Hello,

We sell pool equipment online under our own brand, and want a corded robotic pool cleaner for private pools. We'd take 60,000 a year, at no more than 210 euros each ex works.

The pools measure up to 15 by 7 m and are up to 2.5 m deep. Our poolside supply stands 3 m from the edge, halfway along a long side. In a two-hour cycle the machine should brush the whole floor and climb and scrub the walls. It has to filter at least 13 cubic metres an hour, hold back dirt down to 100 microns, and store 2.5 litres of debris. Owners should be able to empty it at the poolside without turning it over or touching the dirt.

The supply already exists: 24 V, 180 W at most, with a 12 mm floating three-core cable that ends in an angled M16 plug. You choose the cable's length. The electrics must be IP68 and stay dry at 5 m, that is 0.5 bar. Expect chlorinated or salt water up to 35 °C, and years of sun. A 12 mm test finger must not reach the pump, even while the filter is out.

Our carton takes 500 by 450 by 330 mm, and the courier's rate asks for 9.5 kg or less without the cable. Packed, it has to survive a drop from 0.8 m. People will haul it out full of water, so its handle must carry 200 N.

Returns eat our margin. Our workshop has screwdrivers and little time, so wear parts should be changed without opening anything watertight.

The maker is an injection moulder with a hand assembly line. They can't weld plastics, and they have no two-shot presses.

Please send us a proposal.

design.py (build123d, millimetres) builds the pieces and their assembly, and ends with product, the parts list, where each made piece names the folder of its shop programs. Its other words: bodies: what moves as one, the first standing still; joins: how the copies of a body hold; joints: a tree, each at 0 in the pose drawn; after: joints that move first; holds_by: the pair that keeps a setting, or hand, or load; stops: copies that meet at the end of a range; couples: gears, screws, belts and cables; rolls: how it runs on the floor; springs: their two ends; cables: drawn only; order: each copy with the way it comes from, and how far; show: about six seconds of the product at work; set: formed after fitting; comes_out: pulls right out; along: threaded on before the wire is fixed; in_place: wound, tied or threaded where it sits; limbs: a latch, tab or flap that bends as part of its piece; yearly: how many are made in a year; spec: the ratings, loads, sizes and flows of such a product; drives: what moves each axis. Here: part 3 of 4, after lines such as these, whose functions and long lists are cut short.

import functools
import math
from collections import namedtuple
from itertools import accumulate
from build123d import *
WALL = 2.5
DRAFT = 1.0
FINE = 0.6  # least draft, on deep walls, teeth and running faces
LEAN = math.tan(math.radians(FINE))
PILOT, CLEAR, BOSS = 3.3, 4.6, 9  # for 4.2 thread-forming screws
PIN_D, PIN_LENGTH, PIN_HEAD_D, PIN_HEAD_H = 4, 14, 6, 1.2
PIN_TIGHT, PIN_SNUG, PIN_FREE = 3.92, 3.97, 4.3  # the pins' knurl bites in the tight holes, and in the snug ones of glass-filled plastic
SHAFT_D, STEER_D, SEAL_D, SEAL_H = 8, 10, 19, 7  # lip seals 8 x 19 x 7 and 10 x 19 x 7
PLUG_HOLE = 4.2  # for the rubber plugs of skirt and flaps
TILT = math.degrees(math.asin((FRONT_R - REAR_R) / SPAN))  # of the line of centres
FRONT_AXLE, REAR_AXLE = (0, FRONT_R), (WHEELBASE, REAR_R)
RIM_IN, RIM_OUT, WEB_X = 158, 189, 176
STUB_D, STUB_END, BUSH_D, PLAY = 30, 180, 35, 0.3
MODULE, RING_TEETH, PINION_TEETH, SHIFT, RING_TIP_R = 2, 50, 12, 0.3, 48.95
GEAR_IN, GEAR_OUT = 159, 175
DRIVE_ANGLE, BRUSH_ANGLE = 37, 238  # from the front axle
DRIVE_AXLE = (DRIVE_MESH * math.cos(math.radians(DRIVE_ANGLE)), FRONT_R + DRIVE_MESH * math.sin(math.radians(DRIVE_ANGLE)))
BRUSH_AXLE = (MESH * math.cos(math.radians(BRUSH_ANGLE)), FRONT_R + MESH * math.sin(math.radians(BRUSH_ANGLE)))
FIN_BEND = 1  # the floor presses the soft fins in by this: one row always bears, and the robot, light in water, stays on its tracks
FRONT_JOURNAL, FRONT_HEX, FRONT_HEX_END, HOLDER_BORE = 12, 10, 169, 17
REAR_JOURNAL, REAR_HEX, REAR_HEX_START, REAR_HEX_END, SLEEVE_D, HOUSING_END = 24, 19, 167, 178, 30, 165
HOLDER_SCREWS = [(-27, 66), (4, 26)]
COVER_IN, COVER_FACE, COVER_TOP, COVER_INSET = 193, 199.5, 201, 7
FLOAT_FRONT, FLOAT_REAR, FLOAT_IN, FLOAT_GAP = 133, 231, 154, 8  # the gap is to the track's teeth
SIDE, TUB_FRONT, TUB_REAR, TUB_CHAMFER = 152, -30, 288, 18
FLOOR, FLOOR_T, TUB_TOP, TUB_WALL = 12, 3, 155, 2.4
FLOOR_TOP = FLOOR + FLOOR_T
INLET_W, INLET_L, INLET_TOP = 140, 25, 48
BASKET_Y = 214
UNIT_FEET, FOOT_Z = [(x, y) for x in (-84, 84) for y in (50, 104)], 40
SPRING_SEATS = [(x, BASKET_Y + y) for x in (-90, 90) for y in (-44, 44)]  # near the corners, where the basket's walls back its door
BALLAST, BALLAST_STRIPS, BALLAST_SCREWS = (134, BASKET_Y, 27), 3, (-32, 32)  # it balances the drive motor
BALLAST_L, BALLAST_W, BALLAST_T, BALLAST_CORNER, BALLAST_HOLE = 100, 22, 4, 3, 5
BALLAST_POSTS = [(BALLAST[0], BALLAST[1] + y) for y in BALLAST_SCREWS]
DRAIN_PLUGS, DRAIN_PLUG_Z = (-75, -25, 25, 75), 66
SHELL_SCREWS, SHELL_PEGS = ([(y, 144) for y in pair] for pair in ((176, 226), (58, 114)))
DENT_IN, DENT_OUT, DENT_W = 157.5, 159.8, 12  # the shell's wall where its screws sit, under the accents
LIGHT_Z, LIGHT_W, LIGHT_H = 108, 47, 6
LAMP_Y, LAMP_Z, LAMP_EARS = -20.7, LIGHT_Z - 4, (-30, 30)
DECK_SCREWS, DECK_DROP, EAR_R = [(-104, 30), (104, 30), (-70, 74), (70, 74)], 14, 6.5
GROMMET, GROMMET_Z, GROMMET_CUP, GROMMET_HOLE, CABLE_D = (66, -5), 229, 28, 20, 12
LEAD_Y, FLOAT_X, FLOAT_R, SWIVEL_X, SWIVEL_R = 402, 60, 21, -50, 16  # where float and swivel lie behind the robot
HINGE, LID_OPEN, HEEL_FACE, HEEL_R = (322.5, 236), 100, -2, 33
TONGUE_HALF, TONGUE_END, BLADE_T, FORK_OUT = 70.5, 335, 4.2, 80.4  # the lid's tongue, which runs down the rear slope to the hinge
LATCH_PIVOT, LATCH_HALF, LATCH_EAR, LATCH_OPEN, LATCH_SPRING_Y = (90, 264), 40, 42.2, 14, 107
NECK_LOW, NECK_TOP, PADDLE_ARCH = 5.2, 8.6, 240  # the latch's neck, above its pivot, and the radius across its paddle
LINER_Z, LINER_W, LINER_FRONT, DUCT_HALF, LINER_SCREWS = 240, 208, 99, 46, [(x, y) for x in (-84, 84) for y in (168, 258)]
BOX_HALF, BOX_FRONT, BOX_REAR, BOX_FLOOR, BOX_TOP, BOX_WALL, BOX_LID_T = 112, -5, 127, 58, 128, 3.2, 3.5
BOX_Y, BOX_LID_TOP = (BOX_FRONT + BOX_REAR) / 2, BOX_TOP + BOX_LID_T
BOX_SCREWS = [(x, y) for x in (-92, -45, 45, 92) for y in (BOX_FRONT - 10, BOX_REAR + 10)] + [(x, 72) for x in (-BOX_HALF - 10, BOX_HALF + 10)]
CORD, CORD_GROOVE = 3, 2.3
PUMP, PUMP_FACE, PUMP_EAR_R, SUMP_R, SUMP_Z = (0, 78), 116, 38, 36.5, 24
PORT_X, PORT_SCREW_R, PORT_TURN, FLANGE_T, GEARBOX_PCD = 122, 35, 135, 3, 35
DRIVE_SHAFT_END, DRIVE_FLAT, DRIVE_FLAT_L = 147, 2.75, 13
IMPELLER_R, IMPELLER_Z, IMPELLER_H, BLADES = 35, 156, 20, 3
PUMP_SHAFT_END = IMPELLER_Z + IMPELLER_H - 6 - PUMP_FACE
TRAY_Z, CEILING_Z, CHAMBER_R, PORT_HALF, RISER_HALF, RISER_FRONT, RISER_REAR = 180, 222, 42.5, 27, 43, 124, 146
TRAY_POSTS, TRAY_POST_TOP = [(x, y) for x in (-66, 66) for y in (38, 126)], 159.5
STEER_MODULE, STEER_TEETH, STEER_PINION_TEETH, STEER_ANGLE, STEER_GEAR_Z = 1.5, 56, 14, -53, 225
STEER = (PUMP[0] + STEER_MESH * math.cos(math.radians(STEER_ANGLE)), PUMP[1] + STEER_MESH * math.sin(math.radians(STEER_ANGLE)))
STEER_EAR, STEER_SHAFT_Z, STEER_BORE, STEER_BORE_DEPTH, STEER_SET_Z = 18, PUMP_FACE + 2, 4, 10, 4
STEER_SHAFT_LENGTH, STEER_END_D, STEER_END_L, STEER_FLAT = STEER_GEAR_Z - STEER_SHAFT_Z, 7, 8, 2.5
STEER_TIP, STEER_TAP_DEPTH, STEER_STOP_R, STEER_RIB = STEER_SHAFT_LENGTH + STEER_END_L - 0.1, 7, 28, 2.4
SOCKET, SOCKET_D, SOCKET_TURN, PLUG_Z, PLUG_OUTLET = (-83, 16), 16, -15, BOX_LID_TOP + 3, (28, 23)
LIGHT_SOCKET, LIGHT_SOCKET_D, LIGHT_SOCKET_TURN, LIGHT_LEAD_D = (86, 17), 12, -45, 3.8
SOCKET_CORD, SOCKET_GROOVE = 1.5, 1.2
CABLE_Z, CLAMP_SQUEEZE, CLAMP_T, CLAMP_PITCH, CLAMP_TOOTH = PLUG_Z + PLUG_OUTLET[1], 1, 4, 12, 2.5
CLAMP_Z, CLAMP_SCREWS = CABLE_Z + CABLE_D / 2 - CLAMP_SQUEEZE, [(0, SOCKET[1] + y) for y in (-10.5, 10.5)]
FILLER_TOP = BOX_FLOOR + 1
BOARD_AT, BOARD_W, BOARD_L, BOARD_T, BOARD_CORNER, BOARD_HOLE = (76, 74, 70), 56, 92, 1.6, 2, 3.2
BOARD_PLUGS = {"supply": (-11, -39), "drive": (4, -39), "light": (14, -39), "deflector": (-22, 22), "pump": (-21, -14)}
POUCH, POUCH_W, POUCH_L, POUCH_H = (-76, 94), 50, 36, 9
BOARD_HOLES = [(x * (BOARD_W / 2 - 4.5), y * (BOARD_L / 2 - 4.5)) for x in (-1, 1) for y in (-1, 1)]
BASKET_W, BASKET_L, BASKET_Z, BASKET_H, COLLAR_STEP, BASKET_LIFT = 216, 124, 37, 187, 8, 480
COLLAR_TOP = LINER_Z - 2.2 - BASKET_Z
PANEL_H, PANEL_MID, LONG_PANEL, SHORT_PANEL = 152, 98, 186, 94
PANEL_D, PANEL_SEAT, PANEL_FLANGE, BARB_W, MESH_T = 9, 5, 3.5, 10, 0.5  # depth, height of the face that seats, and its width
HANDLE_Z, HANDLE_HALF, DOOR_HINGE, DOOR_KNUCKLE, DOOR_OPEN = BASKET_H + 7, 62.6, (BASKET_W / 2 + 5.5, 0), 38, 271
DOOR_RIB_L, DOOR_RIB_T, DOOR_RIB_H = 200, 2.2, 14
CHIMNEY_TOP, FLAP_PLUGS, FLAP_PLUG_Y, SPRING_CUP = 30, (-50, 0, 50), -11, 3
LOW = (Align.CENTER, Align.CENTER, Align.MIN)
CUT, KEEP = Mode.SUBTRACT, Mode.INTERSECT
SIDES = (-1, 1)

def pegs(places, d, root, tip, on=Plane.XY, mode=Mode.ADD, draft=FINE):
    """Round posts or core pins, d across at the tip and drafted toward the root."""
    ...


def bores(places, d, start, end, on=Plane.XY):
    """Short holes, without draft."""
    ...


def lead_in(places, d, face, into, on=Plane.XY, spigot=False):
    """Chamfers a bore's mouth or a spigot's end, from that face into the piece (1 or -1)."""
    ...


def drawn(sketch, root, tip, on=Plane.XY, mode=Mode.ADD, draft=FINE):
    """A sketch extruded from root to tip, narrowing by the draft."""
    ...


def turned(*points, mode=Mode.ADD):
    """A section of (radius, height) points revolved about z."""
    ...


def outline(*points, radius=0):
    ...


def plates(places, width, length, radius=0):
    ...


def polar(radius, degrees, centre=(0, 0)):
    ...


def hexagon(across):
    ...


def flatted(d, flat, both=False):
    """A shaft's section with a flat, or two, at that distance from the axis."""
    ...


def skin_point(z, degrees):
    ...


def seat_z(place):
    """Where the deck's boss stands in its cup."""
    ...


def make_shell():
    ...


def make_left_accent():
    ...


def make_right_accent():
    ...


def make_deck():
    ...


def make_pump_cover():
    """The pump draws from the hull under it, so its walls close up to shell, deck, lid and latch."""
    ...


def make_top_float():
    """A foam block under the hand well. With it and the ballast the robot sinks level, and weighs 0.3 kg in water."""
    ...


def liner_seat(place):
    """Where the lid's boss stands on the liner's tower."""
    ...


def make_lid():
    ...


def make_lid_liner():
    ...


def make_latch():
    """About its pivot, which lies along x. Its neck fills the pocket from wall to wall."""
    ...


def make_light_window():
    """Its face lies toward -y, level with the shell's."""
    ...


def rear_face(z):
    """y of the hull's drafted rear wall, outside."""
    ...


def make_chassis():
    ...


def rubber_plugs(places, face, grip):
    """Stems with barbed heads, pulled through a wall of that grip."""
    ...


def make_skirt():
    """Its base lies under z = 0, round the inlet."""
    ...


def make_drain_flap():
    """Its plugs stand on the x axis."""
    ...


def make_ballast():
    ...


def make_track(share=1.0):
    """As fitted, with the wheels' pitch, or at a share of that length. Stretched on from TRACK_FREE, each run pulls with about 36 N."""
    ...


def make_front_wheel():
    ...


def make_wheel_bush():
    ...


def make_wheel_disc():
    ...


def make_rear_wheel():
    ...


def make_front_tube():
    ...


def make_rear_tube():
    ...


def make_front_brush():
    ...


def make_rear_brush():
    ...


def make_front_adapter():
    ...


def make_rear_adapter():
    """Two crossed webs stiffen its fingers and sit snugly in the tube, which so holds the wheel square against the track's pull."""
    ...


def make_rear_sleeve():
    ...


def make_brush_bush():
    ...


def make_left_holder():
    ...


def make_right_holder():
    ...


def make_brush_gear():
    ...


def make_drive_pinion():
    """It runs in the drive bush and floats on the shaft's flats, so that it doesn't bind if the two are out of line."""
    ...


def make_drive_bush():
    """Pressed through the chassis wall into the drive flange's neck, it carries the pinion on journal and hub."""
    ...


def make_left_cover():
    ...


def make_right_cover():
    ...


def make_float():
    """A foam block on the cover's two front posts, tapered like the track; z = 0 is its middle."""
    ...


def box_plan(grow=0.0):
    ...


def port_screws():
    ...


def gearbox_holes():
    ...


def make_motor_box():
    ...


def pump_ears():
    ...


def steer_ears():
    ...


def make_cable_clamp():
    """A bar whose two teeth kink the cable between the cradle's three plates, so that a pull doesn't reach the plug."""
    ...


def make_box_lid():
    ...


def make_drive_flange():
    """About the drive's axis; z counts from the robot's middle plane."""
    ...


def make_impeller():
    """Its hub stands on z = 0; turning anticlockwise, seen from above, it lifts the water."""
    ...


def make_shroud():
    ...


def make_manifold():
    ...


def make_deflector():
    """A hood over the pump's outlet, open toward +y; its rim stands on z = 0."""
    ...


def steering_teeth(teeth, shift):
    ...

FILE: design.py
def make_deflector_gear():
    with BuildPart() as gear:
        steering_teeth(STEER_TEETH, -SHIFT)
        pegs([(0, 0)], STEER_MODULE * STEER_TEETH - 9.6, 0, 5.5, mode=CUT)
        pegs([(0, 0)], 15, 5.5, 0)
        drawn(plates([(0, 22.5)], STEER_RIB, 32), 5.5, 1)  # meets the end stops, from which the encoder counts
        drawn(flatted(10.25, 3.87, True), -1, 5.5, mode=CUT)
        bores([(0, 0)], CLEAR, 5, 9)
    return gear.part


def make_deflector_pinion():
    with BuildPart() as pinion:
        steering_teeth(STEER_PINION_TEETH, SHIFT)
        pegs([(0, 0)], 14.4, 0, 5, mode=CUT)
        pegs([(0, 0)], 11.2, 5, 0)
        drawn(flatted(STEER_END_D + 0.25, STEER_FLAT + 0.12), -1, STEER_END_L + 1, mode=CUT)
        lead_in([(0, 0)], STEER_END_D + 0.2, 0, 1)
    return pinion.part


def make_deflector_shaft():
    """Its bore, which takes the gearmotor's shaft, opens at z = 0."""
    r, end_r, shoulder, tip = STEER_D / 2, STEER_END_D / 2, STEER_SHAFT_LENGTH, STEER_TIP
    with BuildPart() as shaft:
        turned((0, 0), (r - 0.3, 0), (r, 0.3), (r, shoulder - 0.5), (r - 0.5, shoulder), (end_r, shoulder), (end_r, tip - 0.3), (end_r - 0.3, tip), (0, tip))
        bores([(0, 0)], STEER_BORE + 0.02, 0, STEER_BORE_DEPTH)
        turned((0, 0), (1.9, 0), (1.9, STEER_BORE_DEPTH + 1), (0, STEER_BORE_DEPTH + 1.7), mode=CUT)
        bores([(0, 0)], 3, tip - STEER_TAP_DEPTH, tip)  # M3
        turned((0, tip), (1.25, tip), (1.25, tip - STEER_TAP_DEPTH - 1.5), (0, tip - STEER_TAP_DEPTH - 1.95), mode=CUT)
        bores([(0, STEER_SET_Z)], 3, 0, r, Plane.YZ)  # M3
        drawn(plates([(STEER_FLAT + 2, 0)], 4, STEER_D), shoulder, tip, mode=CUT, draft=0)
    return shaft.part


def make_board():
    with BuildPart() as board:
        drawn(plates([(0, 0)], BOARD_W, BOARD_L, BOARD_CORNER), 0, BOARD_T, draft=0)
        bores(BOARD_HOLES, BOARD_HOLE, 0, BOARD_T)
    return board.part


# ======== Filter basket, standing on z = 0 about its middle
def basket_walls():
    """The planes of the four leaning walls, with the width of the window in each; z points outward."""
    planes = []
    for turn, reach, width in ((0, BASKET_L / 2, LONG_PANEL), (180, BASKET_L / 2, LONG_PANEL), (90, BASKET_W / 2, SHORT_PANEL), (270, BASKET_W / 2, SHORT_PANEL)):
        planes.append((Plane(Rot(Z=turn) * Pos(0, PANEL_MID * LEAN - reach, PANEL_MID) * Rot(X=90 - FINE)), width))
    return planes


def collar_plan(grow=0.0):
    return plates([(0, 0)], BASKET_W - 2 * (COLLAR_STEP + 2 - grow), BASKET_L - 2 * (COLLAR_STEP + 2 - grow), 10 + grow)


@functools.cache
def basket_room(grow=0.0):
    with BuildPart() as room:
        drawn(plates([(0, 0)], BASKET_W - 2 * (WALL - grow), BASKET_L - 2 * (WALL - grow), 3 + grow), -0.5, BASKET_H - WALL + grow)
        drawn(collar_plan(grow - 3.5), BASKET_H - 4, COLLAR_TOP + 1)
    return room.part


@functools.cache
def make_basket():
    with BuildPart() as basket:
        drawn(plates([(0, 0)], BASKET_W, BASKET_L, 5.5), 0, BASKET_H)
        drawn(collar_plan(), BASKET_H, COLLAR_TOP)
        for side in SIDES:  # knuckles of the door
            with BuildSketch(Plane.XZ.offset(side * DOOR_KNUCKLE)):
                with Locations(DOOR_HINGE):
                    Circle(4.4)
                    Polygon((0, 0), (0, 4.4), (-7, 5.4), (-7, 0), align=None)
                    Circle(PIN_FREE / 2, mode=CUT)
            extrude(amount=side * 7)
        with BuildSketch(Plane.XZ):  # the door's catch
            Polygon((-BASKET_W / 2 + 1, 6.3), (-BASKET_W / 2 - 1.6, 10.2), (-BASKET_W / 2 - 1.6, 13), (-BASKET_W / 2 + 1, 13), align=None)
        extrude(amount=4, both=True)
        add(basket_room(), mode=CUT)
        for wall, width in basket_walls():
            drawn(plates([(0, 0)], width, PANEL_H, 3), 1, -3.5, wall, CUT, 0)
        bores([(0, HANDLE_Z)], PIN_FREE, -70, 70, Plane.XZ)
    return basket.part


def filter_panel(width, bays):
    """A ribbed frame with its mesh on z = 0. It snaps into its window from inside the basket, so that the flow presses its flange onto the wall."""
    w, h, outside = width - 0.5, PANEL_H - 0.5, PANEL_SEAT + WALL + 0.15
    bay, rib = (w - WALL) / bays, 2.6
    with BuildSketch() as openings:
        with GridLocations(bay, (h - WALL) / 2, bays, 2):
            RectangleRounded(bay - rib, (h - WALL) / 2 - rib, 2)
    with BuildPart() as panel:
        drawn(plates([(0, 0)], w, h, 3), 0, PANEL_SEAT, draft=0)
        drawn(plates([(0, 0)], w + 2 * PANEL_FLANGE, h + 2 * PANEL_FLANGE, 5), PANEL_SEAT - 2, PANEL_SEAT, draft=0)
        drawn(plates([(0, 0)], w, h, 3), PANEL_SEAT, PANEL_D)
        drawn(openings.sketch, PANEL_D, 1.5, mode=CUT)
        drawn(offset(openings.sketch, -1.2, mode=Mode.PRIVATE), 1.5, 0, mode=CUT, draft=0)  # leaves a wider land for the mesh
        for side in SIDES:
            barb = outline(*((side * (w / 2 + u), z) for u, z in ((-0.5, outside), (0.75, outside), (0.75, outside + 0.2), (-0.1, PANEL_D), (-0.5, PANEL_D))))
            for y in (-h / 4, h / 4):
                extrude(Plane.XZ.offset(y) * barb, amount=BARB_W / 2, both=True)
    return panel.part


def make_long_panel():
    return filter_panel(LONG_PANEL, 5)


def make_short_panel():
    return filter_panel(SHORT_PANEL, 3)


def filter_mesh(width):  # woven polyester of 70 microns, drawn as a plain sheet
    with BuildPart() as mesh:
        drawn(plates([(0, 0)], width - 1, PANEL_H - 1, 3), 0, -MESH_T, draft=0)
    return mesh.part


def make_long_mesh():
    return filter_mesh(LONG_PANEL)


def make_short_mesh():
    return filter_mesh(SHORT_PANEL)


@functools.cache
def cage_room(grow=0.0):
    with BuildPart() as room:
        drawn(collar_plan(grow - 6.2), COLLAR_TOP + 3, 3, draft=DRAFT / 1.5)
    return room.part


@functools.cache
def make_inner_basket():
    """A slotted cage that keeps leaves off the mesh; it hangs in the collar."""
    rows = (42, 96, 150)
    with BuildPart() as cage:
        drawn(collar_plan(-4), COLLAR_TOP, 4, draft=DRAFT / 1.5)
        drawn(collar_plan(), COLLAR_TOP, COLLAR_TOP + 2, draft=0)
        add(cage_room(), mode=CUT)
        extrude(Plane.XZ * plates([(10 * (k - 8), z) for k in range(17) for z in rows], 6, 48), amount=70, both=True, mode=CUT)
        extrude(Plane.YZ * plates([(10 * (k - 3.5), z) for k in range(8) for z in rows], 6, 48), amount=110, both=True, mode=CUT)
    return cage.part


def make_basket_handle():
    """A bail about the y axis, folded toward +x."""
    inner, reach = BASKET_L / 2 - COLLAR_STEP - 1.6, BASKET_W / 2 - COLLAR_STEP + 0.5
    with BuildSketch() as bail:
        with Locations((0, 0)):
            RectangleRounded(2 * (reach + 5.5), 2 * (inner + 4), 9)
            RectangleRounded(2 * reach, 2 * inner, 5, mode=CUT)
        add(plates([(-100, 0)], 200, 200), mode=CUT)
    with BuildPart() as handle:
        for side in SIDES:
            drawn(plates([(0, y * (inner + HANDLE_HALF) / 2) for y in SIDES], 13, HANDLE_HALF - inner), 0, side * 6, draft=DRAFT)
        pegs([(0, 0)], 11.6, -70, 70, Plane.XZ, KEEP, 0)
        for side in SIDES:
            drawn(bail.sketch, 0, side * 5.5, draft=DRAFT)
        bores([(0, 0)], PIN_SNUG, -70, 70, Plane.XZ)
    return handle.part


@functools.cache
def make_basket_door():
    chimney = lambda grow: plates([(0, 0)], INLET_W + 5.9 + 2 * grow, INLET_L + 5.9 + 2 * grow, 5.2 + grow)
    with BuildPart() as door:
        drawn(plates([(0, 0)], BASKET_W, BASKET_L, 5.5), 0, -WALL, draft=0)
        drawn(plates([(0, 0)], BASKET_W - 2 * WALL - 1, BASKET_L - 2 * WALL - 1, 3), 0, 2, draft=20)  # lip inside the basket
        drawn(plates([(0, 0)], BASKET_W - 2 * WALL - 6, BASKET_L - 2 * WALL - 6, 1), 0, 2, mode=CUT, draft=0)
        drawn(plates([(0, side * (BASKET_L / 2 - WALL - 1.8)) for side in SIDES], DOOR_RIB_L, DOOR_RIB_T), 0, DOOR_RIB_H)  # ribs that keep the long edges shut when the filter clogs
        drawn(chimney(WALL), 0, CHIMNEY_TOP)
        drawn(chimney(0), -WALL, CHIMNEY_TOP - WALL, mode=CUT)
        drawn(chimney(1.2), -WALL, -0.5, mode=CUT, draft=35)
        cups = [(x, y - BASKET_Y) for x, y in SPRING_SEATS]
        pegs(cups, BASKET_SPRING[0] + 5, 0, SPRING_CUP, draft=25)
        pegs(cups, BASKET_SPRING[0] + 1, -WALL, SPRING_CUP - WALL, mode=CUT, draft=25)
        drawn(plates([(0, 4)], INLET_W + 2, INLET_L - 3, 4), CHIMNEY_TOP, CHIMNEY_TOP - 3, mode=CUT, draft=0)
        bores([(x, FLAP_PLUG_Y) for x in FLAP_PLUGS], PLUG_HOLE, CHIMNEY_TOP - 3, CHIMNEY_TOP)
        for side in SIDES:  # lugs of the hinge, about which the door folds right back onto the basket
            with BuildSketch(Plane.XZ.offset(side * (DOOR_KNUCKLE + 7.4))):
                with Locations(DOOR_HINGE):
                    Circle(4.4)
                    Polygon((-14, -0.1), (-14, -WALL), (-6, -4.4), (2, -4.4), (4.45, -WALL), (4.4, -0.1), align=None)
                    Circle(PIN_TIGHT / 2, mode=CUT)
            extrude(amount=side * 5)
        with BuildSketch(Plane.XZ):  # the latch tab
            edge = -BASKET_W / 2
            Polygon((edge + 1, -WALL), (edge + 1, -0.1), (edge - 0.3, -0.1), (edge - 0.3, 16), (edge - 2.8, 20), (edge - 4, 20), (edge - 1.8, 15.5), (edge - 2.1, -WALL), align=None)
        extrude(amount=9, both=True)
        drawn(plates([(0, 10.1)], 9, 6.2), -BASKET_W / 2 - 4, -BASKET_W / 2, Plane.YZ, CUT, 0)
    return door.part


def make_inlet_flap():
    """Its plugs stand on the x axis."""
    with BuildPart() as flap:
        drawn(plates([(0, FLAP_PLUG_Y)], INLET_W + 10, INLET_L + 10, 6), 0, -1.2, draft=0)
        rubber_plugs([(x, 0) for x in FLAP_PLUGS], 0, WALL)
    return flap.part


def make_hinge_pin():
    """Its head bears on z = 0. The knurl under the head, which stands 0.15 proud, is drawn plain"""
    r = PIN_D / 2
    with BuildPart() as pin:
        turned((0, -PIN_LENGTH), (r - 0.4, -PIN_LENGTH), (r, 0.4 - PIN_LENGTH), (r, 0), (PIN_HEAD_D / 2, 0), (PIN_HEAD_D / 2, PIN_HEAD_H - 0.3), (PIN_HEAD_D / 2 - 0.3, PIN_HEAD_H), (0, PIN_HEAD_H))
    return pin.part


BASKET_SPRING, LATCH_SPRING = (16.6, 1.4, BASKET_Z + SPRING_CUP - WALL - FLOOR_TOP), (6.6, 0.6, LATCH_PIVOT[1] + NECK_LOW - LINER_Z - WALL)  # outside, wire, fitted length


def coil(outer, wire, length):
    with BuildPart() as spring:
        Cylinder(outer / 2, length, align=LOW)
        Cylinder(outer / 2 - wire, length, align=LOW, mode=CUT)
    return spring.part


def make_basket_spring():
    return coil(*BASKET_SPRING)


def make_latch_spring():
    return coil(*LATCH_SPRING)


# ======== Bought pieces
def pan_screw(d, length, point, tip_d, head_d, head_h):
    with BuildPart() as screw:
        turned((0, -length), (tip_d / 2, -length), (d / 2, point - length), (d / 2, 0), (head_d / 2, 0), (head_d / 2, 0.5 * head_h), (0.31 * head_d, head_h), (0, head_h))
        for angle in (0, 90):
            drawn(Rot(Z=angle) * plates([(0, 0)], 0.5 * head_d, 0.12 * head_d), head_h, 0.4 * head_h, mode=CUT, draft=0)
    return screw.part


@functools.cache
def make_tapping_screw(length):
    return pan_screw(4.2, length, 3.4, 0.8, 8, 3.5)


def make_small_screw():
    return pan_screw(2.9, 9.5, 2.3, 0.6, 5.5, 2.4)


def make_sealing_screw():
    return pan_screw(4, 8, 0.5, 3.1, 8, 3.1)


def make_m3_screw(length):
    return pan_screw(3, length, 0.4, 2.3, 5.6, 2.4)


def make_set_screw():
    with BuildPart() as screw:
        turned((0, -3), (1.15, -3), (1.5, -2.6), (1.5, 0), (0, 0))
        drawn(hexagon(1.5), 0, -1.2, mode=CUT, draft=0)
    return screw.part


def make_washer():
    with BuildPart() as washer:
        turned((1.6, 0), (4.5, 0), (4.5, 0.8), (1.6, 0.8))
    return washer.part


def make_thin_nut(d, across, height):
    with BuildPart() as nut:
        drawn(hexagon(across), 0, height, draft=0)
        bores([(0, 0)], d, 0, height)
    return nut.part


def make_shaft_seal(shaft):
    """Its rubber coat is 0.3 larger than its seat."""
    r, lip = SEAL_D / 2 + 0.15, shaft / 2
    with BuildPart() as seal:
        turned((lip + 0.6, 0), (r - 0.4, 0), (r, 0.4), (r, SEAL_H), (r - 1.6, SEAL_H), (r - 1.6, 1.6), (lip + 2.2, 1.6), (lip + 2.2, 6), (lip + 0.8, 6), (lip - 0.2, 4.6), (lip + 0.6, 2.5))
    return seal.part


def make_lid_ring():
    """It lies in the motor box's groove."""
    with BuildPart() as ring:
        path = box_plan(2.5).wire()
        with BuildSketch(Plane(path @ 0, z_dir=path % 0)):
            Circle(CORD / 2)
        sweep(path=path)
    return ring.part


def make_flange_ring():
    with BuildPart() as ring:
        Torus((50 + 2.5) / 2, 2.5 / 2)
    return ring.part


def make_drive_motor():
    """A motor with its planetary gearbox; its face is z = 0."""
    with BuildPart() as motor:
        turned((0, -98), (6, -98), (6, -95), (18, -95), (19.3, -93.5), (19.3, -39), (21, -39), (21, -0.5), (20.5, 0), (8, 0), (8, 2), (SHAFT_D / 2 + 0.02, 2), (SHAFT_D / 2 + 0.02, -6.95), (6.05, -6.95), (6.05, -10), (0, -10))
        bores(gearbox_holes(), 4, -8, 0)
    return motor.part


def make_drive_shaft():
    end = DRIVE_SHAFT_END - PORT_X
    with BuildPart() as shaft:
        pegs([(0, 0)], SHAFT_D, -10, end - DRIVE_FLAT_L, draft=0)
        pegs([(0, 0)], 12, -10, -7, draft=0)  # its shoulder, behind the gearbox's bearing
        drawn(flatted(SHAFT_D, DRIVE_FLAT, True), end - DRIVE_FLAT_L, end, draft=0)
        bores([(0, 0)], 3, end - 8, end)
    return shaft.part


def make_pump_motor():
    """Its face is z = 0."""
    ears = [polar(PUMP_EAR_R, a) for a in range(0, 360, 90)]
    with BuildPart() as motor:
        turned((0, -87), (11, -87), (12, -82), (29.5, -82), (31.5, -80), (31.5, 0), (10, 0), (10, 3), (SHAFT_D / 2 + 0.02, 3), (SHAFT_D / 2 + 0.02, -10), (0, -10))
        with BuildSketch():
            with PolarLocations(PUMP_EAR_R - 2, 4):
                SlotCenterToCenter(4, 9)
        extrude(amount=-5)
        bores(ears, CLEAR, -5, 0)
    return motor.part


def make_pump_shaft():
    shoulder, end = IMPELLER_Z - PUMP_FACE, PUMP_SHAFT_END
    with BuildPart() as shaft:
        pegs([(0, 0)], SHAFT_D, -10, shoulder, draft=0)
        drawn(flatted(6, 2.2), shoulder, end, draft=0)
        bores([(0, 0)], 3, end - 8, end)
    return shaft.part


def make_gap_filler():
    """Poured into the sump, it rises round the pump motor, and leads its heat through wall and floor into the water."""
    floor, mouth = SUMP_Z + BOX_WALL, SUMP_R - BOX_WALL
    with BuildPart() as filler:
        turned((0, floor), (mouth, floor), (mouth + (FILLER_TOP - floor) * LEAN, FILLER_TOP), (0, FILLER_TOP))
        add(Pos(Z=PUMP_FACE) * make_pump_motor(), mode=CUT)
    return filler.part


def make_steering_motor():
    """A gearmotor with an encoder; its face is z = 0."""
    with BuildPart() as motor:
        with BuildSketch():
            SlotCenterToCenter(2 * STEER_EAR, 7)
        extrude(amount=-1.5)
        turned((0, -48), (11, -48), (11, -44), (12.2, -44), (12.2, -19), (12.5, -19), (12.5, 0), (3.5, 0), (3.5, 1.7), (0, 1.7))
        bores([(0, 0)], STEER_BORE + 0.04, -6, 2)
        bores([(side * STEER_EAR, 0) for side in SIDES], 3.2, -1.5, 0)
    return motor.part


def make_steering_output():
    with BuildPart() as shaft:
        pegs([(0, 0)], STEER_BORE, -6, 3, draft=0)
        drawn(flatted(STEER_BORE, 1.5), 3, STEER_SHAFT_Z - PUMP_FACE + STEER_BORE_DEPTH - 1.5, draft=0)
    return shaft.part


def make_socket(d):
    """With a thread of d; its flange bears on z = 0."""
    r = d / 2
    with BuildPart() as socket:
        drawn(flatted(d, r - 1), -SOCKET_GROOVE, -15, draft=0)
        turned((0, -SOCKET_GROOVE), (r, -SOCKET_GROOVE), (r, 0), (r + 3, 0), (r + 3, 3), (r, 3), (r, 13), (r - 2, 13), (r - 2, 6), (0, 6))
    return socket.part


def make_socket_ring(d):
    with BuildPart() as ring:
        Torus((d + SOCKET_CORD) / 2, SOCKET_CORD / 2)
    return ring.part


def make_plug(d, cable):
    """An angled plug; its coupling nut stands on z = 0, and the cable leaves toward +x."""
    r = d / 2
    with BuildPart() as plug:
        turned((r, 0), (r + 3, 0), (r + 3, 13), (r + 1.5, 14), (r + 1.5, 30), (r - 1, 33), (0, 33), (0, 3.5), (r - 2.1, 3.5), (r - 2.1, 10), (r, 10))
        pegs([(0, PLUG_OUTLET[1])], cable + 3, 0, PLUG_OUTLET[0], Plane.YZ, draft=1.5)
    return plug.part


def make_light_bar():
    """Potted lamps that shine toward -y; its ears stand on z = 0."""
    with BuildPart() as bar:
        drawn(plates([(0, 0)], LIGHT_W + 3, 10.6, 1), -1, 9, draft=0)
        drawn(plates([(0, 0)], LAMP_EARS[1] - LAMP_EARS[0] + 8, 8, 3), 0, 2, draft=0)
        bores([(x, 0) for x in LAMP_EARS], 3.2, 0, 2)
    return bar.part


def make_grommet():
    """Slit, so that it goes round the cable. Its upper flange bears on z = 0."""
    r = CABLE_D / 2
    with BuildPart() as grommet:
        turned((r, -WALL - 3), (10.5, -WALL - 3), (12.5, -WALL - 1), (12.5, -WALL), (GROMMET_HOLE / 2, -WALL), (GROMMET_HOLE / 2, 0), (13.5, 0), (13.5, 1.5), (r + 2, 3), (r, 3))
        drawn(plates([(0, 10)], 0.2, 20), -10, 10, mode=CUT, draft=0)
    return grommet.part


def make_desiccant():
    """A soft pouch, wedged into its pocket."""
    with BuildPart() as pouch:
        drawn(plates([(0, 0)], POUCH_W + 1.6, POUCH_L + 1.6, 4), 0, POUCH_H, draft=0)
    return pouch.part


def make_swivel_case():
    """It lies along z, and meets its rotor at z = 0."""
    with BuildPart() as case:
        turned((0, -55), (8, -55), (10, -42), (16, -34), (16, 0), (8.05, 0), (8.05, -18), (0, -18))
    return case.part


def make_swivel_rotor():
    with BuildPart() as rotor:
        turned((0, -18), (8, -18), (8, 0.3), (16, 0.3), (16, 24), (10, 32), (8, 45), (0, 45))
    return rotor.part


def make_cable_float():
    r = CABLE_D / 2
    with BuildPart() as float_:
        turned((r, -35), (14, -35), (FLOAT_R, -24), (FLOAT_R, 24), (14, 35), (r, 35))
    return float_.part


# ======== Where things stand
UP, DOWN, LEFT, RIGHT, FORWARD, BACK = (0, 0, 1), (0, 0, -1), (1, 0, 0), (-1, 0, 0), (0, -1, 0), (0, 1, 0)
MESH_TURN = 1 - RING_TEETH / PINION_TEETH
PINION_TURN, BRUSH_TURN = (-TILT + (angle + TILT) * MESH_TURN for angle in (DRIVE_ANGLE, BRUSH_ANGLE))
STEER_TURN = STEER_ANGLE + 180 + 180 / STEER_PINION_TEETH + (STEER_ANGLE + 90) * STEER_TEETH / STEER_PINION_TEETH
BASKET = Location((0, BASKET_Y, BASKET_Z))
LIGHT_FACE = skin_point(LIGHT_Z, -90).Y - 0.35
SET_DOWN = Vector(0, 0, FIN_BEND)  # it is drawn as its straight fins first touch the floor; its weight bends them, and it sinks this far onto its tracks


def facing(point, way):
    """A place whose z points that way."""
    return Plane(point, z_dir=way).location


def on_axle(axle, side, turn=0.0, out=0.0):
    """A place on a cross axle whose z points outward on that side, turned by so many degrees."""
    return Plane((side * out, *axle), x_dir=(0, *polar(1, turn)), z_dir=(side, 0, 0)).location


if __name__ == "__main__":
    screw_13, screw_16, screw_19, screw_22, screw_38 = (make_tapping_screw(length) for length in (13, 16, 19, 22, 38))

    small_screw, sealing_screw, pin, seal = make_small_screw(), make_sealing_screw(), make_hinge_pin(), make_shaft_seal(SHAFT_D)
    wheel_bush, wheel_disc, brush_bush, rear_sleeve = make_wheel_bush(), make_wheel_disc(), make_brush_bush(), make_rear_sleeve()
    front_adapter, rear_adapter, rear_wheel, float_block, ballast = make_front_adapter(), make_rear_adapter(), make_rear_wheel(), make_float(), make_ballast()
    long_panel, short_panel, long_mesh, short_mesh, basket_spring = make_long_panel(), make_short_panel(), make_long_mesh(), make_short_mesh(), make_basket_spring()
    walls = [BASKET * wall.offset(-WALL - PANEL_SEAT).location for wall, _ in basket_walls()]
    socket, light_socket, washer = Location((*SOCKET, 0), SOCKET_TURN), Location((*LIGHT_SOCKET, 0), LIGHT_SOCKET_TURN), make_washer()
    port, steer_shaft = on_axle(DRIVE_AXLE, -1, PORT_TURN), Location((*STEER, 0), STEER_TURN)
    assembly = Compound(children=[
        Location() * make_chassis(),  # Chassis-1
        Location((0, BASKET_Y, FLOOR)) * make_skirt(),  # Skirt-1
        Location((0, rear_face(DRAIN_PLUG_Z), DRAIN_PLUG_Z), (90 - FINE, 0, 0)) * make_drain_flap(),  # Drain flap-1
        *[Location(BALLAST) * Pos(Z=k * BALLAST_T) * ballast for k in range(BALLAST_STRIPS)],  # Ballast
        *[Location((*post, BALLAST[2] + BALLAST_STRIPS * BALLAST_T)) * screw_22 for post in BALLAST_POSTS],  # Ballast screw
        *[Location((*seat, FLOOR_TOP)) * basket_spring for seat in SPRING_SEATS],  # Basket spring
        Location((0, LAMP_Y, LAMP_Z)) * make_light_bar(),  # Light bar-1
        *[Location((x, LAMP_Y, LAMP_Z + 2)) * small_screw for x in LAMP_EARS],  # Light screw
        Location() * make_motor_box(),  # Motor box-1
        *[facing((*foot, FOOT_Z - 3), DOWN) * screw_19 for foot in UNIT_FEET],  # Foot screw
        Location((*POUCH, BOX_FLOOR + BOX_WALL)) * make_desiccant(),  # Desiccant-1
        Location(BOARD_AT) * make_board(),  # Board-1
        *[Location(BOARD_AT) * Location((*hole, BOARD_T)) * small_screw for hole in BOARD_HOLES],  # Board screw
        port * make_drive_flange(),  # Drive flange-1
        port * Pos(Z=PORT_X - 1.5) * make_flange_ring(),  # Flange ring-1
        port * Pos(Z=PORT_X + FLANGE_T) * seal,  # Drive seal-1
        port * Pos(Z=PORT_X) * make_drive_motor(),  # Drive motor-1
        on_axle(DRIVE_AXLE, -1, PINION_TURN, PORT_X) * make_drive_shaft(),  # Drive shaft-1
        *[port * Pos(*hole, PORT_X + FLANGE_T) * sealing_screw for hole in gearbox_holes()],  # Gearbox screw
        *[facing((-PORT_X - FLANGE_T, *hole), RIGHT) * screw_13 for hole in port_screws()],  # Flange screw
        Location((0, 0, BOX_TOP - CORD_GROOVE / 2)) * make_lid_ring(),  # Lid ring-1
        Location() * make_box_lid(),  # Box lid-1
        *[Location((*hole, BOX_LID_TOP)) * screw_16 for hole in BOX_SCREWS],  # Box screw
        Location((*PUMP, BOX_LID_TOP)) * seal,  # Pump seal-1
        Location((*STEER, BOX_LID_TOP)) * make_shaft_seal(STEER_D),  # Steering seal-1
        Location((*PUMP, PUMP_FACE)) * make_pump_motor(),  # Pump motor-1
        Location((*PUMP, PUMP_FACE)) * make_pump_shaft(),  # Pump shaft-1
        Location((*PUMP, 0)) * make_gap_filler(),  # Gap filler-1
        *[facing((*ear, PUMP_FACE - 5), DOWN) * screw_16 for ear in pump_ears()],  # Pump screw
        Location((*STEER, PUMP_FACE)) * make_steering_motor(),  # Steering motor-1
        steer_shaft * Pos(Z=PUMP_FACE) * make_steering_output(),  # Steering output-1
        *[facing((*ear, PUMP_FACE - 1.5), DOWN) * small_screw for ear in steer_ears()],  # Steering screw
        steer_shaft * Pos(Z=STEER_SHAFT_Z) * make_deflector_shaft(),  # Deflector shaft-1
        steer_shaft * facing((4.5, 0, STEER_SHAFT_Z + STEER_SET_Z), LEFT) * make_set_screw(),  # Set screw-1
        socket * Pos(Z=BOX_LID_TOP) * make_socket(SOCKET_D),  # Socket-1
        socket * Pos(Z=BOX_LID_TOP - SOCKET_GROOVE / 2) * make_socket_ring(SOCKET_D),  # Socket ring-1
        Location((*SOCKET, BOX_TOP - 8)) * make_thin_nut(SOCKET_D, 24, 8),  # Socket nut-1
        socket * Pos(Z=PLUG_Z) * make_plug(SOCKET_D, CABLE_D),  # Plug-1
        Location((0, SOCKET[1], CLAMP_Z)) * make_cable_clamp(),  # Cable clamp-1
        *[Location((*hole, CLAMP_Z + CLAMP_T)) * screw_16 for hole in CLAMP_SCREWS],  # Clamp screw
        light_socket * Pos(Z=BOX_LID_TOP) * make_socket(LIGHT_SOCKET_D),  # Light socket-1
        light_socket * Pos(Z=BOX_LID_TOP - SOCKET_GROOVE / 2) * make_socket_ring(LIGHT_SOCKET_D),  # Light socket ring-1
        Location((*LIGHT_SOCKET, BOX_TOP - 6)) * make_thin_nut(LIGHT_SOCKET_D, 18, 6),  # Light socket nut-1
        light_socket * Pos(Z=PLUG_Z) * make_plug(LIGHT_SOCKET_D, LIGHT_LEAD_D),  # Light plug-1
        Location((*PUMP, IMPELLER_Z)) * make_impeller(),  # Impeller-1
        Location((*PUMP, IMPELLER_Z + IMPELLER_H - 3.5)) * make_m3_screw(8),  # Impeller screw-1
        Location() * make_shroud(),  # Shroud-1
        Location((*PUMP, TRAY_Z + 0.4)) * make_deflector(),  # Deflector-1
        Location() * make_manifold(),  # Manifold-1
        *[Location((*post, TRAY_Z + WALL)) * screw_38 for post in TRAY_POSTS],  # Manifold screw
        Location((*PUMP, STEER_GEAR_Z)) * make_deflector_gear(),  # Deflector gear-1
        Location((*PUMP, STEER_GEAR_Z + STEER_END_L)) * screw_13,  # Deflector screw-1
        steer_shaft * Pos(Z=STEER_GEAR_Z) * make_deflector_pinion(),  # Deflector pinion-1
        steer_shaft * Pos(Z=STEER_GEAR_Z + STEER_END_L) * washer,  # Washer-1
        steer_shaft * Pos(Z=STEER_GEAR_Z + STEER_END_L + 0.8) * make_m3_screw(6),  # Shaft screw-1
        on_axle(BRUSH_AXLE, 1, BRUSH_TURN) * make_front_tube(),  # Front tube-1
        on_axle(BRUSH_AXLE, 1, BRUSH_TURN) * make_front_brush(),  # Front brush-1
        *[on_axle(BRUSH_AXLE, side, BRUSH_TURN) * front_adapter for side in SIDES],  # Front adapter
        *[on_axle(BRUSH_AXLE, side) * brush_bush for side in SIDES],  # Brush bush
        Location() * make_right_holder(),  # Right holder-1
        Location() * make_left_holder(),  # Left holder-1
        *[on_axle(hole, side, 0, SIDE) * screw_16 for side in SIDES for hole in HOLDER_SCREWS],  # Holder screw
        on_axle(BRUSH_AXLE, -1, BRUSH_TURN) * make_brush_gear(),  # Brush gear-1
        on_axle(BRUSH_AXLE, -1, 0, FRONT_HEX_END + WALL) * screw_13,  # Gear screw-1
        on_axle(DRIVE_AXLE, -1) * make_drive_bush(),  # Drive bush-1
        on_axle(DRIVE_AXLE, -1, PINION_TURN) * make_drive_pinion(),  # Drive pinion-1
        on_axle(DRIVE_AXLE, -1, 0, DRIVE_SHAFT_END) * washer,  # Washer-2
        on_axle(DRIVE_AXLE, -1, 0, DRIVE_SHAFT_END + 0.8) * make_m3_screw(8),  # Pinion screw-1
        *[on_axle(FRONT_AXLE, side) * wheel_bush for side in SIDES],  # Wheel bush
        *[on_axle(FRONT_AXLE, side, -TILT) * make_front_wheel() for side in SIDES],  # Front wheel
        *[on_axle(FRONT_AXLE, side) * wheel_disc for side in SIDES],  # Wheel disc
        *[on_axle(FRONT_AXLE, side, 0, STUB_END + WALL) * screw_16 for side in SIDES],  # Disc screw
        on_axle(REAR_AXLE, 1, -TILT) * make_rear_tube(),  # Rear tube-1
        on_axle(REAR_AXLE, 1, -TILT) * make_rear_brush(),  # Rear brush-1
        *[on_axle(REAR_AXLE, side, -TILT) * rear_adapter for side in SIDES],  # Rear adapter
        *[on_axle(REAR_AXLE, side) * rear_sleeve for side in SIDES],  # Rear sleeve
        *[on_axle(REAR_AXLE, side, -TILT) * rear_wheel for side in SIDES],  # Rear wheel
        *[on_axle(REAR_AXLE, side, 0, REAR_HEX_END + 3) * screw_16 for side in SIDES],  # Wheel screw
        *[on_axle(FRONT_AXLE, side, -TILT) * make_track() for side in SIDES],  # Track
        *[on_axle((0, 0), 1, 0, side * (FLOAT_IN + COVER_FACE - WALL - 0.3) / 2) * float_block for side in SIDES],  # Float
        Location() * make_right_cover(),  # Right cover-1
        Location() * make_left_cover(),  # Left cover-1
        Location() * make_shell(),  # Shell-1
        Location((0, LIGHT_FACE, LIGHT_Z)) * make_light_window(),  # Light window-1
        Location() * make_deck(),  # Deck-1
        Location() * make_pump_cover(),  # Pump cover-1
        Location((*GROMMET, GROMMET_Z)) * make_grommet(),  # Grommet-1
        Location() * make_top_float(),  # Top float-1
        *[facing((*hole, seat_z(hole) - 2 * WALL), DOWN) * screw_16 for hole in DECK_SCREWS],  # Deck screw
        Location() * make_right_accent(),  # Right accent-1
        Location() * make_left_accent(),  # Left accent-1
        *[on_axle(hole, side, 0, DENT_OUT) * screw_13 for side in SIDES for hole in SHELL_SCREWS],  # Shell screw
        BASKET * make_basket(),  # Basket-1
        *[wall * long_panel for wall in walls[:2]],  # Long panel
        *[wall * short_panel for wall in walls[2:]],  # Short panel
        *[wall * long_mesh for wall in walls[:2]],  # Long mesh
        *[wall * short_mesh for wall in walls[2:]],  # Short mesh
        BASKET * make_inner_basket(),  # Inner basket-1
        BASKET * Pos(Z=HANDLE_Z) * make_basket_handle(),  # Basket handle-1
        *[BASKET * facing((0, side * HANDLE_HALF, HANDLE_Z), (0, side, 0)) * pin for side in SIDES],  # Handle pin
        BASKET * make_basket_door(),  # Basket door-1
        *[BASKET * facing((DOOR_HINGE[0], side * (DOOR_KNUCKLE + 12.4), DOOR_HINGE[1]), (0, side, 0)) * pin for side in SIDES],  # Door pin
        BASKET * Location((0, FLAP_PLUG_Y, CHIMNEY_TOP), (180, 0, 0)) * make_inlet_flap(),  # Inlet flap-1
        Location() * make_lid(),  # Lid-1
        Location() * make_lid_liner(),  # Lid liner-1
        *[facing((*hole, liner_seat(hole) - WALL), DOWN) * screw_13 for hole in LINER_SCREWS],  # Liner screw
        *[on_axle(HINGE, side, 0, FORK_OUT) * pin for side in SIDES],  # Lid pin
        Location((0, *LATCH_PIVOT)) * make_latch(),  # Latch-1
        *[on_axle(LATCH_PIVOT, side, 0, LATCH_EAR + 1.8) * pin for side in SIDES],  # Latch pin
        Location((0, LATCH_SPRING_Y, LINER_Z + WALL)) * make_latch_spring(),  # Latch spring-1
        facing((FLOAT_X, LEAD_Y, FLOAT_R), LEFT) * make_cable_float(),  # Cable float-1
        facing((SWIVEL_X, LEAD_Y, SWIVEL_R), RIGHT) * make_swivel_case(),  # Swivel case-1
        facing((SWIVEL_X, LEAD_Y, SWIVEL_R), RIGHT) * make_swivel_rotor(),  # Swivel rotor-1
    ])
    for child in assembly.children:
        child.move(Location(SET_DOWN))


# ======== The product
BODY, GLOSS, LIME, GREY, RUBBER, WHITE, BLACK = "#232b36 plastic", "#171d26 plastic", "#b5d13c plastic", "#626467 plastic", "#4c4f52 rubber", "white plastic", "black plastic"
STEEL, BLUE = "stainless steel", "#1c8fe0 plastic"
MADE = {
    "ASA": {"Chassis": BODY, "Shell": BODY, "Deck": GLOSS, "Pump cover": GLOSS, "Lid": GLOSS, "Lid liner": BODY, "Left accent": LIME, "Right accent": LIME, "Left cover": GREY, "Right cover": GREY, "Left holder": BODY, "Right holder": BODY},
    "acetal (POM)": {"Latch": GLOSS, "Front wheel": BODY, "Rear wheel": BODY, "Wheel bush": WHITE, "Wheel disc": BLACK, "Front adapter": BLACK, "Rear adapter": BLACK, "Rear sleeve": WHITE, "Brush bush": WHITE, "Brush gear": WHITE, "Drive pinion": WHITE, "Deflector": WHITE, "Deflector gear": WHITE, "Deflector pinion": WHITE},
    "PP": {"Shroud": GREY, "Manifold": BLACK, "Basket": GREY, "Inner basket": WHITE, "Basket door": GREY, "Long panel": GREY, "Short panel": GREY},
    "PP-GF30": {"Motor box": BLACK, "Box lid": BLACK, "Drive flange": BLACK, "Cable clamp": BLACK, "Impeller": BLUE, "Basket handle": BLUE},
    "HDPE": {"Drive bush": WHITE},
    "TPE": {"Front brush": "#35373a rubber", "Rear brush": "#35373a rubber"},
    "rubber EPDM": {"Skirt": "black rubber", "Drain flap": "black rubber", "Inlet flap": "black rubber"},
    "PVC": {"Front tube": GREY, "Rear tube": GREY},
    "PC": {"Light window": "#bfe2ff plastic"},
    "foam": {"Float": GREY, "Top float": GREY},
    "fabric": {"Long mesh": WHITE, "Short mesh": WHITE},
    "stainless steel 316": {"Ballast": STEEL, "Deflector shaft": STEEL, "Basket spring": STEEL, "Latch spring": STEEL},
}
SCREWS = {
    "TAPPING 4.2x13": ["Flange screw", "Deflector screw", "Gear screw", "Shell screw", "Liner screw"],
    "TAPPING 4.2x16": ["Box screw", "Pump screw", "Holder screw", "Disc screw", "Wheel screw", "Deck screw", "Clamp screw"],
    "TAPPING 4.2x19": ["Foot screw"],
    "TAPPING 4.2x22": ["Ballast screw"],
    "TAPPING 4.2x38": ["Manifold screw"],
    "TAPPING 2.9x9.5": ["Light screw", "Board screw", "Steering screw"],
    "ISO7045 M3x8": ["Impeller screw", "Pinion screw"],
    "ISO7045 M3x6": ["Shaft screw"],
    "ISO4026 M3x3": ["Set screw"],
}
DRIVE_MOTOR = "geared DC motor 42 mm, 24 V 20 W, 25:1, 133 rpm, shaft 8 with two flats, tapped M3"
PUMP_MOTOR = "DC motor 63 mm, 24 V 80 W, 2800 rpm, with thermal cut-out, on two ball bearings 608, shaft 8 ground for a lip seal, stepped to 6 with a flat, tapped M3"
STEERING_MOTOR = "geared DC motor 25 mm, 24 V 2 W, 150:1, 40 rpm, with Hall encoder"
SWIVEL = "sealed cable swivel with slip ring, 3 poles, 30 V 8 A"


def copies(name, count, first=1):
    return [f"{name}-{k}" for k in range(first, first + count)]


def thread(d, pitch, start, end, male=False):
    return {"male": male, "d": d, "pitch": pitch, "from": list(start), "to": list(end)}


def socket_threads(d):
    return [thread(d, 1.5, (0, 0, -SOCKET_GROOVE), (0, 0, -15), True), thread(d, 1.5, (0, 0, 3), (0, 0, 13), True)]


def put(what, way, travel):
    """A step that brings all of these copies in together from that way."""
    return [{"put": what if isinstance(what, list) else [what], "from": list(way), "travel": travel}]


def put_pair(name, travel, count=1, way=LEFT):
    """The right side's copies from the right, then the left side's from the left."""
    return put(copies(name, count), [-v for v in way], travel) + put(copies(name, count, count + 1), way, travel)


def group(name, first, *steps):
    return [{"group": name, "steps": [{"put": [first]}, *(step for some in steps for step in some)]}]


def spot(*point):
    """A point of the robot, as it stands over the floor."""
    return list(Vector(point) + SET_DOWN)


def hinge(name, on, at, axis, **more):
    return {"name": name, "type": "hinge", "on": on, "moves": name, "at": spot(*at), "axis": list(axis), **more}


def lead(d, finish, *stations):
    """A cable through (point, direction) stations, on the frame unless they name a body."""
    return {"d": d, "finish": finish, "through": [[*(body or ["frame"]), spot(*point), list(way)] for point, way, *body in stations]}


def plug_outlet(place, turn):
    return (*polar(PLUG_OUTLET[0], turn, place), CABLE_Z), (*polar(1, turn), 0)


def put_panel(name, inward):
    """A filter panel goes up through the basket's open bottom, and then out into its window."""
    return [{"put": [name], "path": [[12 * v for v in inward], [0, 0, -200]]}]


def on_board(plug, dx=0, dy=0):
    x, y = BOARD_PLUGS[plug]
    return (BOARD_AT[0] + x + dx, BOARD_AT[1] + y + dy, BOARD_AT[2] + BOARD_T + 8), DOWN


POLES = [(-1, "red rubber"), (1, "black rubber")]
PINS = ["Lid pin", "Latch pin", "Handle pin", "Door pin"]
LOCKED = [("Pinion screw-1", "Drive shaft-1"), ("Impeller screw-1", "Pump shaft-1"), ("Shaft screw-1", "Deflector shaft-1"), ("Set screw-1", "Deflector shaft-1")]
BASKET_TOP = (0, BASKET_Y, BASKET_Z + HANDLE_Z)
STEER_SET = (*polar(1, STEER_TURN), 0)

product = {
    "name": "Robotic pool cleaner",
    "yearly": 60000,
    "pieces": {
        **{name: {"folder": name.lower().replace(" ", "_"), "material": material, "finish": finish} for material, pieces in MADE.items() for name, finish in pieces.items()},
        **{name: {"folder": "hinge_pin", "material": "stainless steel 316", "finish": STEEL} for name in PINS},
        **{name: {"bought": size, "material": "stainless steel 316", "finish": STEEL} for size, names in SCREWS.items() for name in names},
        "Track": {"folder": "track", "material": "TPE", "finish": RUBBER, "set": True},  # moulded short, and stretched to its drawn length on the wheels
        "Board": {"folder": "board", "material": "FR4", "finish": "green"},
        "Gearbox screw": {"bought": "sealing screw M4 x 8, with an O-ring under its head", "material": "stainless steel 316", "finish": STEEL, "threads": [thread(4, 0.7, (0, 0, 0), (0, 0, -8), True)]},
        "Washer": {"bought": "wide washer ISO 7093, 3.2 x 9 x 0.8", "material": "stainless steel 316", "finish": STEEL},
        **{name: {"bought": f"radial shaft seal {shaft} x {SEAL_D} x {SEAL_H}, twin lip, greased, stainless spring", "material": "rubber NBR", "finish": "black rubber", "grams": 3} for name, shaft in (("Drive seal", SHAFT_D), ("Pump seal", SHAFT_D), ("Steering seal", STEER_D))},
        "Gap filler": {"bought": "liquid thermal gap filler, 2 W/mK, 31 ml", "material": "silicone", "finish": "grey rubber", "grams": 80},
        "Flange ring": {"bought": "ORING 50x2.5", "material": "rubber EPDM"},
        "Lid ring": {"bought": "O-ring 225 x 3", "material": "rubber EPDM", "finish": "black rubber"},
        "Drive motor": {"bought": DRIVE_MOTOR, "material": "steel", "finish": "zinc steel", "grams": 540, "threads": [thread(4, 0.7, (*hole, 0), (*hole, -8)) for hole in gearbox_holes()]},
        "Drive shaft": {"bought": DRIVE_MOTOR, "material": "stainless steel 316", "finish": STEEL, "grams": 12, "threads": [thread(3, 0.5, (0, 0, DRIVE_SHAFT_END - PORT_X), (0, 0, DRIVE_SHAFT_END - PORT_X - 8))]},
        "Pump motor": {"bought": PUMP_MOTOR, "material": "steel", "finish": "zinc steel", "grams": 1080},
        "Pump shaft": {"bought": PUMP_MOTOR, "material": "stainless steel 316", "finish": STEEL, "grams": 22, "threads": [thread(3, 0.5, (0, 0, PUMP_SHAFT_END), (0, 0, PUMP_SHAFT_END - 8))]},
        "Steering motor": {"bought": STEERING_MOTOR, "material": "steel", "finish": "zinc steel", "grams": 95},
        "Steering output": {"bought": STEERING_MOTOR, "material": "steel", "finish": STEEL, "grams": 2},
        "Socket": {"bought": "panel socket M16, IP68, keyed, 3 poles, 10 A", "material": "PA6", "finish": BLACK, "grams": 12, "threads": socket_threads(SOCKET_D)},
        "Socket ring": {"bought": "ORING 16x1.5", "material": "rubber EPDM"},
        "Socket nut": {"bought": "ISO4035 M16x1.5"},
        "Plug": {"bought": "angled plug M16, IP68, keyed, 3 poles, 10 A, moulded on the cable", "material": "PA6", "finish": BLACK, "grams": 20, "threads": [thread(SOCKET_D, 1.5, (0, 0, 0), (0, 0, 10))]},
        "Light socket": {"bought": "panel socket M12, IP68, keyed, 2 poles, 2 A", "material": "PA6", "finish": BLACK, "grams": 6, "threads": socket_threads(LIGHT_SOCKET_D)},
        "Light socket ring": {"bought": "ORING 12x1.5", "material": "rubber EPDM"},
        "Light socket nut": {"bought": "ISO4035 M12x1.5"},
        "Light plug": {"bought": "angled plug M12, IP68, keyed, 2 poles, 2 A, moulded on the light's lead", "material": "PA6", "finish": BLACK, "grams": 9, "threads": [thread(LIGHT_SOCKET_D, 1.5, (0, 0, 0), (0, 0, 10))]},
        "Light bar": {"bought": "potted LED bar, blue, 24 V 1 W, IP68", "material": "PC", "finish": "#bfe2ff plastic", "grams": 9},
        "Grommet": {"bought": "split cable grommet 12 x 20", "material": "rubber EPDM", "finish": "black rubber"},
        "Desiccant": {"bought": "pouch of silica gel, 10 g", "material": "fabric", "finish": WHITE, "grams": 11},
        "Cable float": {"bought": "cable float 42 x 70", "material": "foam", "finish": BLUE, "grams": 9},
        "Swivel case": {"bought": SWIVEL, "material": "acetal (POM)", "finish": BLUE, "grams": 45},
        "Swivel rotor": {"bought": SWIVEL, "material": "acetal (POM)", "finish": BLUE, "grams": 35},
    },
    "bodies": {
        "frame": ["Chassis-1"],
        "drive pinion": ["Drive shaft-1", "Drive pinion-1", "Washer-2", "Pinion screw-1"],
        "right wheel": ["Front wheel-1"],
        "left wheel": ["Front wheel-2"],
        "active brush": ["Front tube-1", "Front brush-1", *copies("Front adapter", 2), "Brush gear-1", "Gear screw-1"],
        "rear roller": ["Rear tube-1", "Rear brush-1", *copies("Rear adapter", 2), *copies("Rear wheel", 2), *copies("Wheel screw", 2)],
        "impeller": ["Pump shaft-1", "Impeller-1", "Impeller screw-1"],
        "deflector": ["Deflector-1", "Deflector gear-1", "Deflector screw-1"],
        "deflector shaft": ["Steering output-1", "Deflector shaft-1", "Set screw-1", "Deflector pinion-1", "Washer-1", "Shaft screw-1"],
        "lid": ["Lid-1", "Lid liner-1", *copies("Liner screw", 4), *copies("Latch pin", 2), "Latch spring-1"],
        "latch": ["Latch-1"],
        "basket": ["Basket-1", "Inner basket-1", *(copy for name in ("Long panel", "Short panel", "Long mesh", "Short mesh") for copy in copies(name, 2))],
        "basket handle": ["Basket handle-1", *copies("Handle pin", 2)],
        "basket door": ["Basket door-1", "Inlet flap-1", *copies("Door pin", 2)],
        "swivel": ["Swivel rotor-1"],
        "float": ["Cable float-1"],
    },
    "joins": [
        *([flap, wall, "snap"] for flap, wall in (("Skirt-1", "Chassis-1"), ("Drain flap-1", "Chassis-1"), ("Inlet flap-1", "Basket door-1"), ("Grommet-1", "Pump cover-1"), ("Light window-1", "Shell-1"), ("Right cover-1", "Chassis-1"), ("Left cover-1", "Chassis-1"))),
        *([f"{hand} cover-1", disc, "snap"] for hand, disc in zip(("Right", "Left"), copies("Wheel disc", 2))),
        *([f"{hand} accent-1", "Chassis-1", "snap"] for hand in ("Right", "Left")),
        *([panel, "Basket-1", "snap"] for panel in copies("Long panel", 2) + copies("Short panel", 2)),
        *([f"{kind} mesh-{k}", f"{kind} panel-{k}", "overmould"] for kind in ("Long", "Short") for k in (1, 2)),
        *([pin, eye, "press"] for name, eye in zip(PINS, ("Shell-1", "Lid liner-1", "Basket handle-1", "Basket door-1")) for pin in copies(name, 2)),
        *([seal, seat, "press"] for seal, seat in (("Pump seal-1", "Box lid-1"), ("Steering seal-1", "Box lid-1"), ("Drive seal-1", "Drive flange-1"))),
        *([screw, shaft, "glue"] for screw, shaft in LOCKED),  # thread locker
        *([spring, "Chassis-1", "press"] for spring in copies("Basket spring", 4)),
        ["Drive bush-1", "Drive flange-1", "press"],
        ["Desiccant-1", "Motor box-1", "press"],
        ["Top float-1", "Pump cover-1", "glue"],
        ["Inner basket-1", "Basket-1", "rests"],
    ],
    "joints": [
        hinge("right wheel", "frame", (-WEB_X, *FRONT_AXLE), LEFT),
        hinge("drive pinion", "frame", (-GEAR_IN, *DRIVE_AXLE), LEFT),
        hinge("active brush", "frame", (0, *BRUSH_AXLE), LEFT),
        hinge("rear roller", "frame", (0, *REAR_AXLE), LEFT),
        hinge("left wheel", "frame", (WEB_X, *FRONT_AXLE), LEFT),
        hinge("impeller", "frame", (*PUMP, IMPELLER_Z), UP),
        hinge("deflector", "frame", (*PUMP, CEILING_Z), UP, range=[-90, 90]),
        hinge("deflector shaft", "frame", (*STEER, TRAY_Z), UP),
        hinge("lid", "frame", (0, *HINGE), RIGHT, range=[0, LID_OPEN], holds_by=["Latch-1", "Pump cover-1"], after={"latch": LATCH_OPEN}),
        hinge("latch", "lid", (0, *LATCH_PIVOT), RIGHT, range=[0, LATCH_OPEN]),
        {"name": "basket", "type": "slide", "on": "frame", "moves": "basket", "at": spot(*BASKET_TOP), "axis": list(UP), "range": [0, BASKET_LIFT], "comes_out": True, "holds_by": "hand", "after": {"latch": LATCH_OPEN, "lid": LID_OPEN}},
        hinge("basket handle", "basket", BASKET_TOP, FORWARD, range=[0, 180], holds_by="hand", after={"latch": LATCH_OPEN, "lid": LID_OPEN}),
        hinge("basket door", "basket", (DOOR_HINGE[0], BASKET_Y, BASKET_Z + DOOR_HINGE[1]), FORWARD, range=[0, DOOR_OPEN], holds_by=["Basket door-1", "Basket-1"], after={"latch": LATCH_OPEN, "lid": LID_OPEN, "basket": BASKET_LIFT, "door tab": 8}),
        hinge("swivel", "frame", (SWIVEL_X, LEAD_Y, SWIVEL_R), LEFT),
        hinge("float", "frame", (FLOAT_X, LEAD_Y, FLOAT_R), LEFT, slack=True),
    ],
    "limbs": [{"name": "door tab", "of": "Basket door-1", "box": [[-BASKET_W / 2 - 5, -10, 0.5], [-BASKET_W / 2 - 0.1, 10, 21]], "at": spot(-BASKET_W / 2 - 1.2, BASKET_Y, BASKET_Z + 0.5), "axis": list(FORWARD), "range": [0, 8]}],
    "stops": [
        {"joint": "lid", "at": LID_OPEN, "between": ["Lid-1", "Shell-1"]},
        {"joint": "basket door", "at": DOOR_OPEN, "between": ["Basket door-1", "Short panel-1"]},
        *({"joint": "deflector", "at": end, "between": ["Deflector gear-1", "Manifold-1"]} for end in (-90, 90)),
        {"joint": "latch", "at": 0, "between": ["Latch-1", "Lid-1"]},
        {"joint": "latch", "at": LATCH_OPEN, "between": ["Latch-1", "Lid liner-1"]},
    ],
    "couples": [
        {"follows": "drive pinion", "drive": "right wheel", "ratio": RING_TEETH / PINION_TEETH, "between": ["Drive pinion-1", "Front wheel-1"]},
        {"follows": "active brush", "drive": "right wheel", "ratio": RING_TEETH / PINION_TEETH, "between": ["Brush gear-1", "Front wheel-1"]},
        {"follows": "rear roller", "drive": "right wheel", "between": ["Rear wheel-1", "Front wheel-1"], "belt": "Track-1"},
        {"follows": "left wheel", "drive": "rear roller", "between": ["Front wheel-2", "Rear wheel-2"], "belt": "Track-2"},
        {"follows": "deflector shaft", "drive": "deflector", "ratio": -STEER_TEETH / STEER_PINION_TEETH, "between": ["Deflector pinion-1", "Deflector gear-1"]},
    ],
    "rolls": {"along": list(FORWARD), "wheels": [["rear roller", "Rear brush-1"]], "driven_by": "rear roller"},
    "springs": [  # the basket's four springs press it against the lid's liner too, but stay behind when it is lifted out
        {"copy": "Latch spring-1", "from": ["lid", spot(0, LATCH_SPRING_Y, LINER_Z + WALL)], "to": ["latch", spot(0, LATCH_SPRING_Y, LINER_Z + WALL + LATCH_SPRING[2])]},
    ],
    "drives": [
        {"joint": "right wheel", "by": ["Drive motor-1", "Drive shaft-1"], "rated": 5.2, "peak": 11, "speed": 190},
        {"joint": "impeller", "by": ["Pump motor-1", "Pump shaft-1"], "rated": 0.27, "peak": 0.4, "speed": 16800},
        {"joint": "deflector", "by": ["Steering motor-1", "Steering output-1"], "rated": 0.5, "peak": 1.5, "speed": 60},
    ],
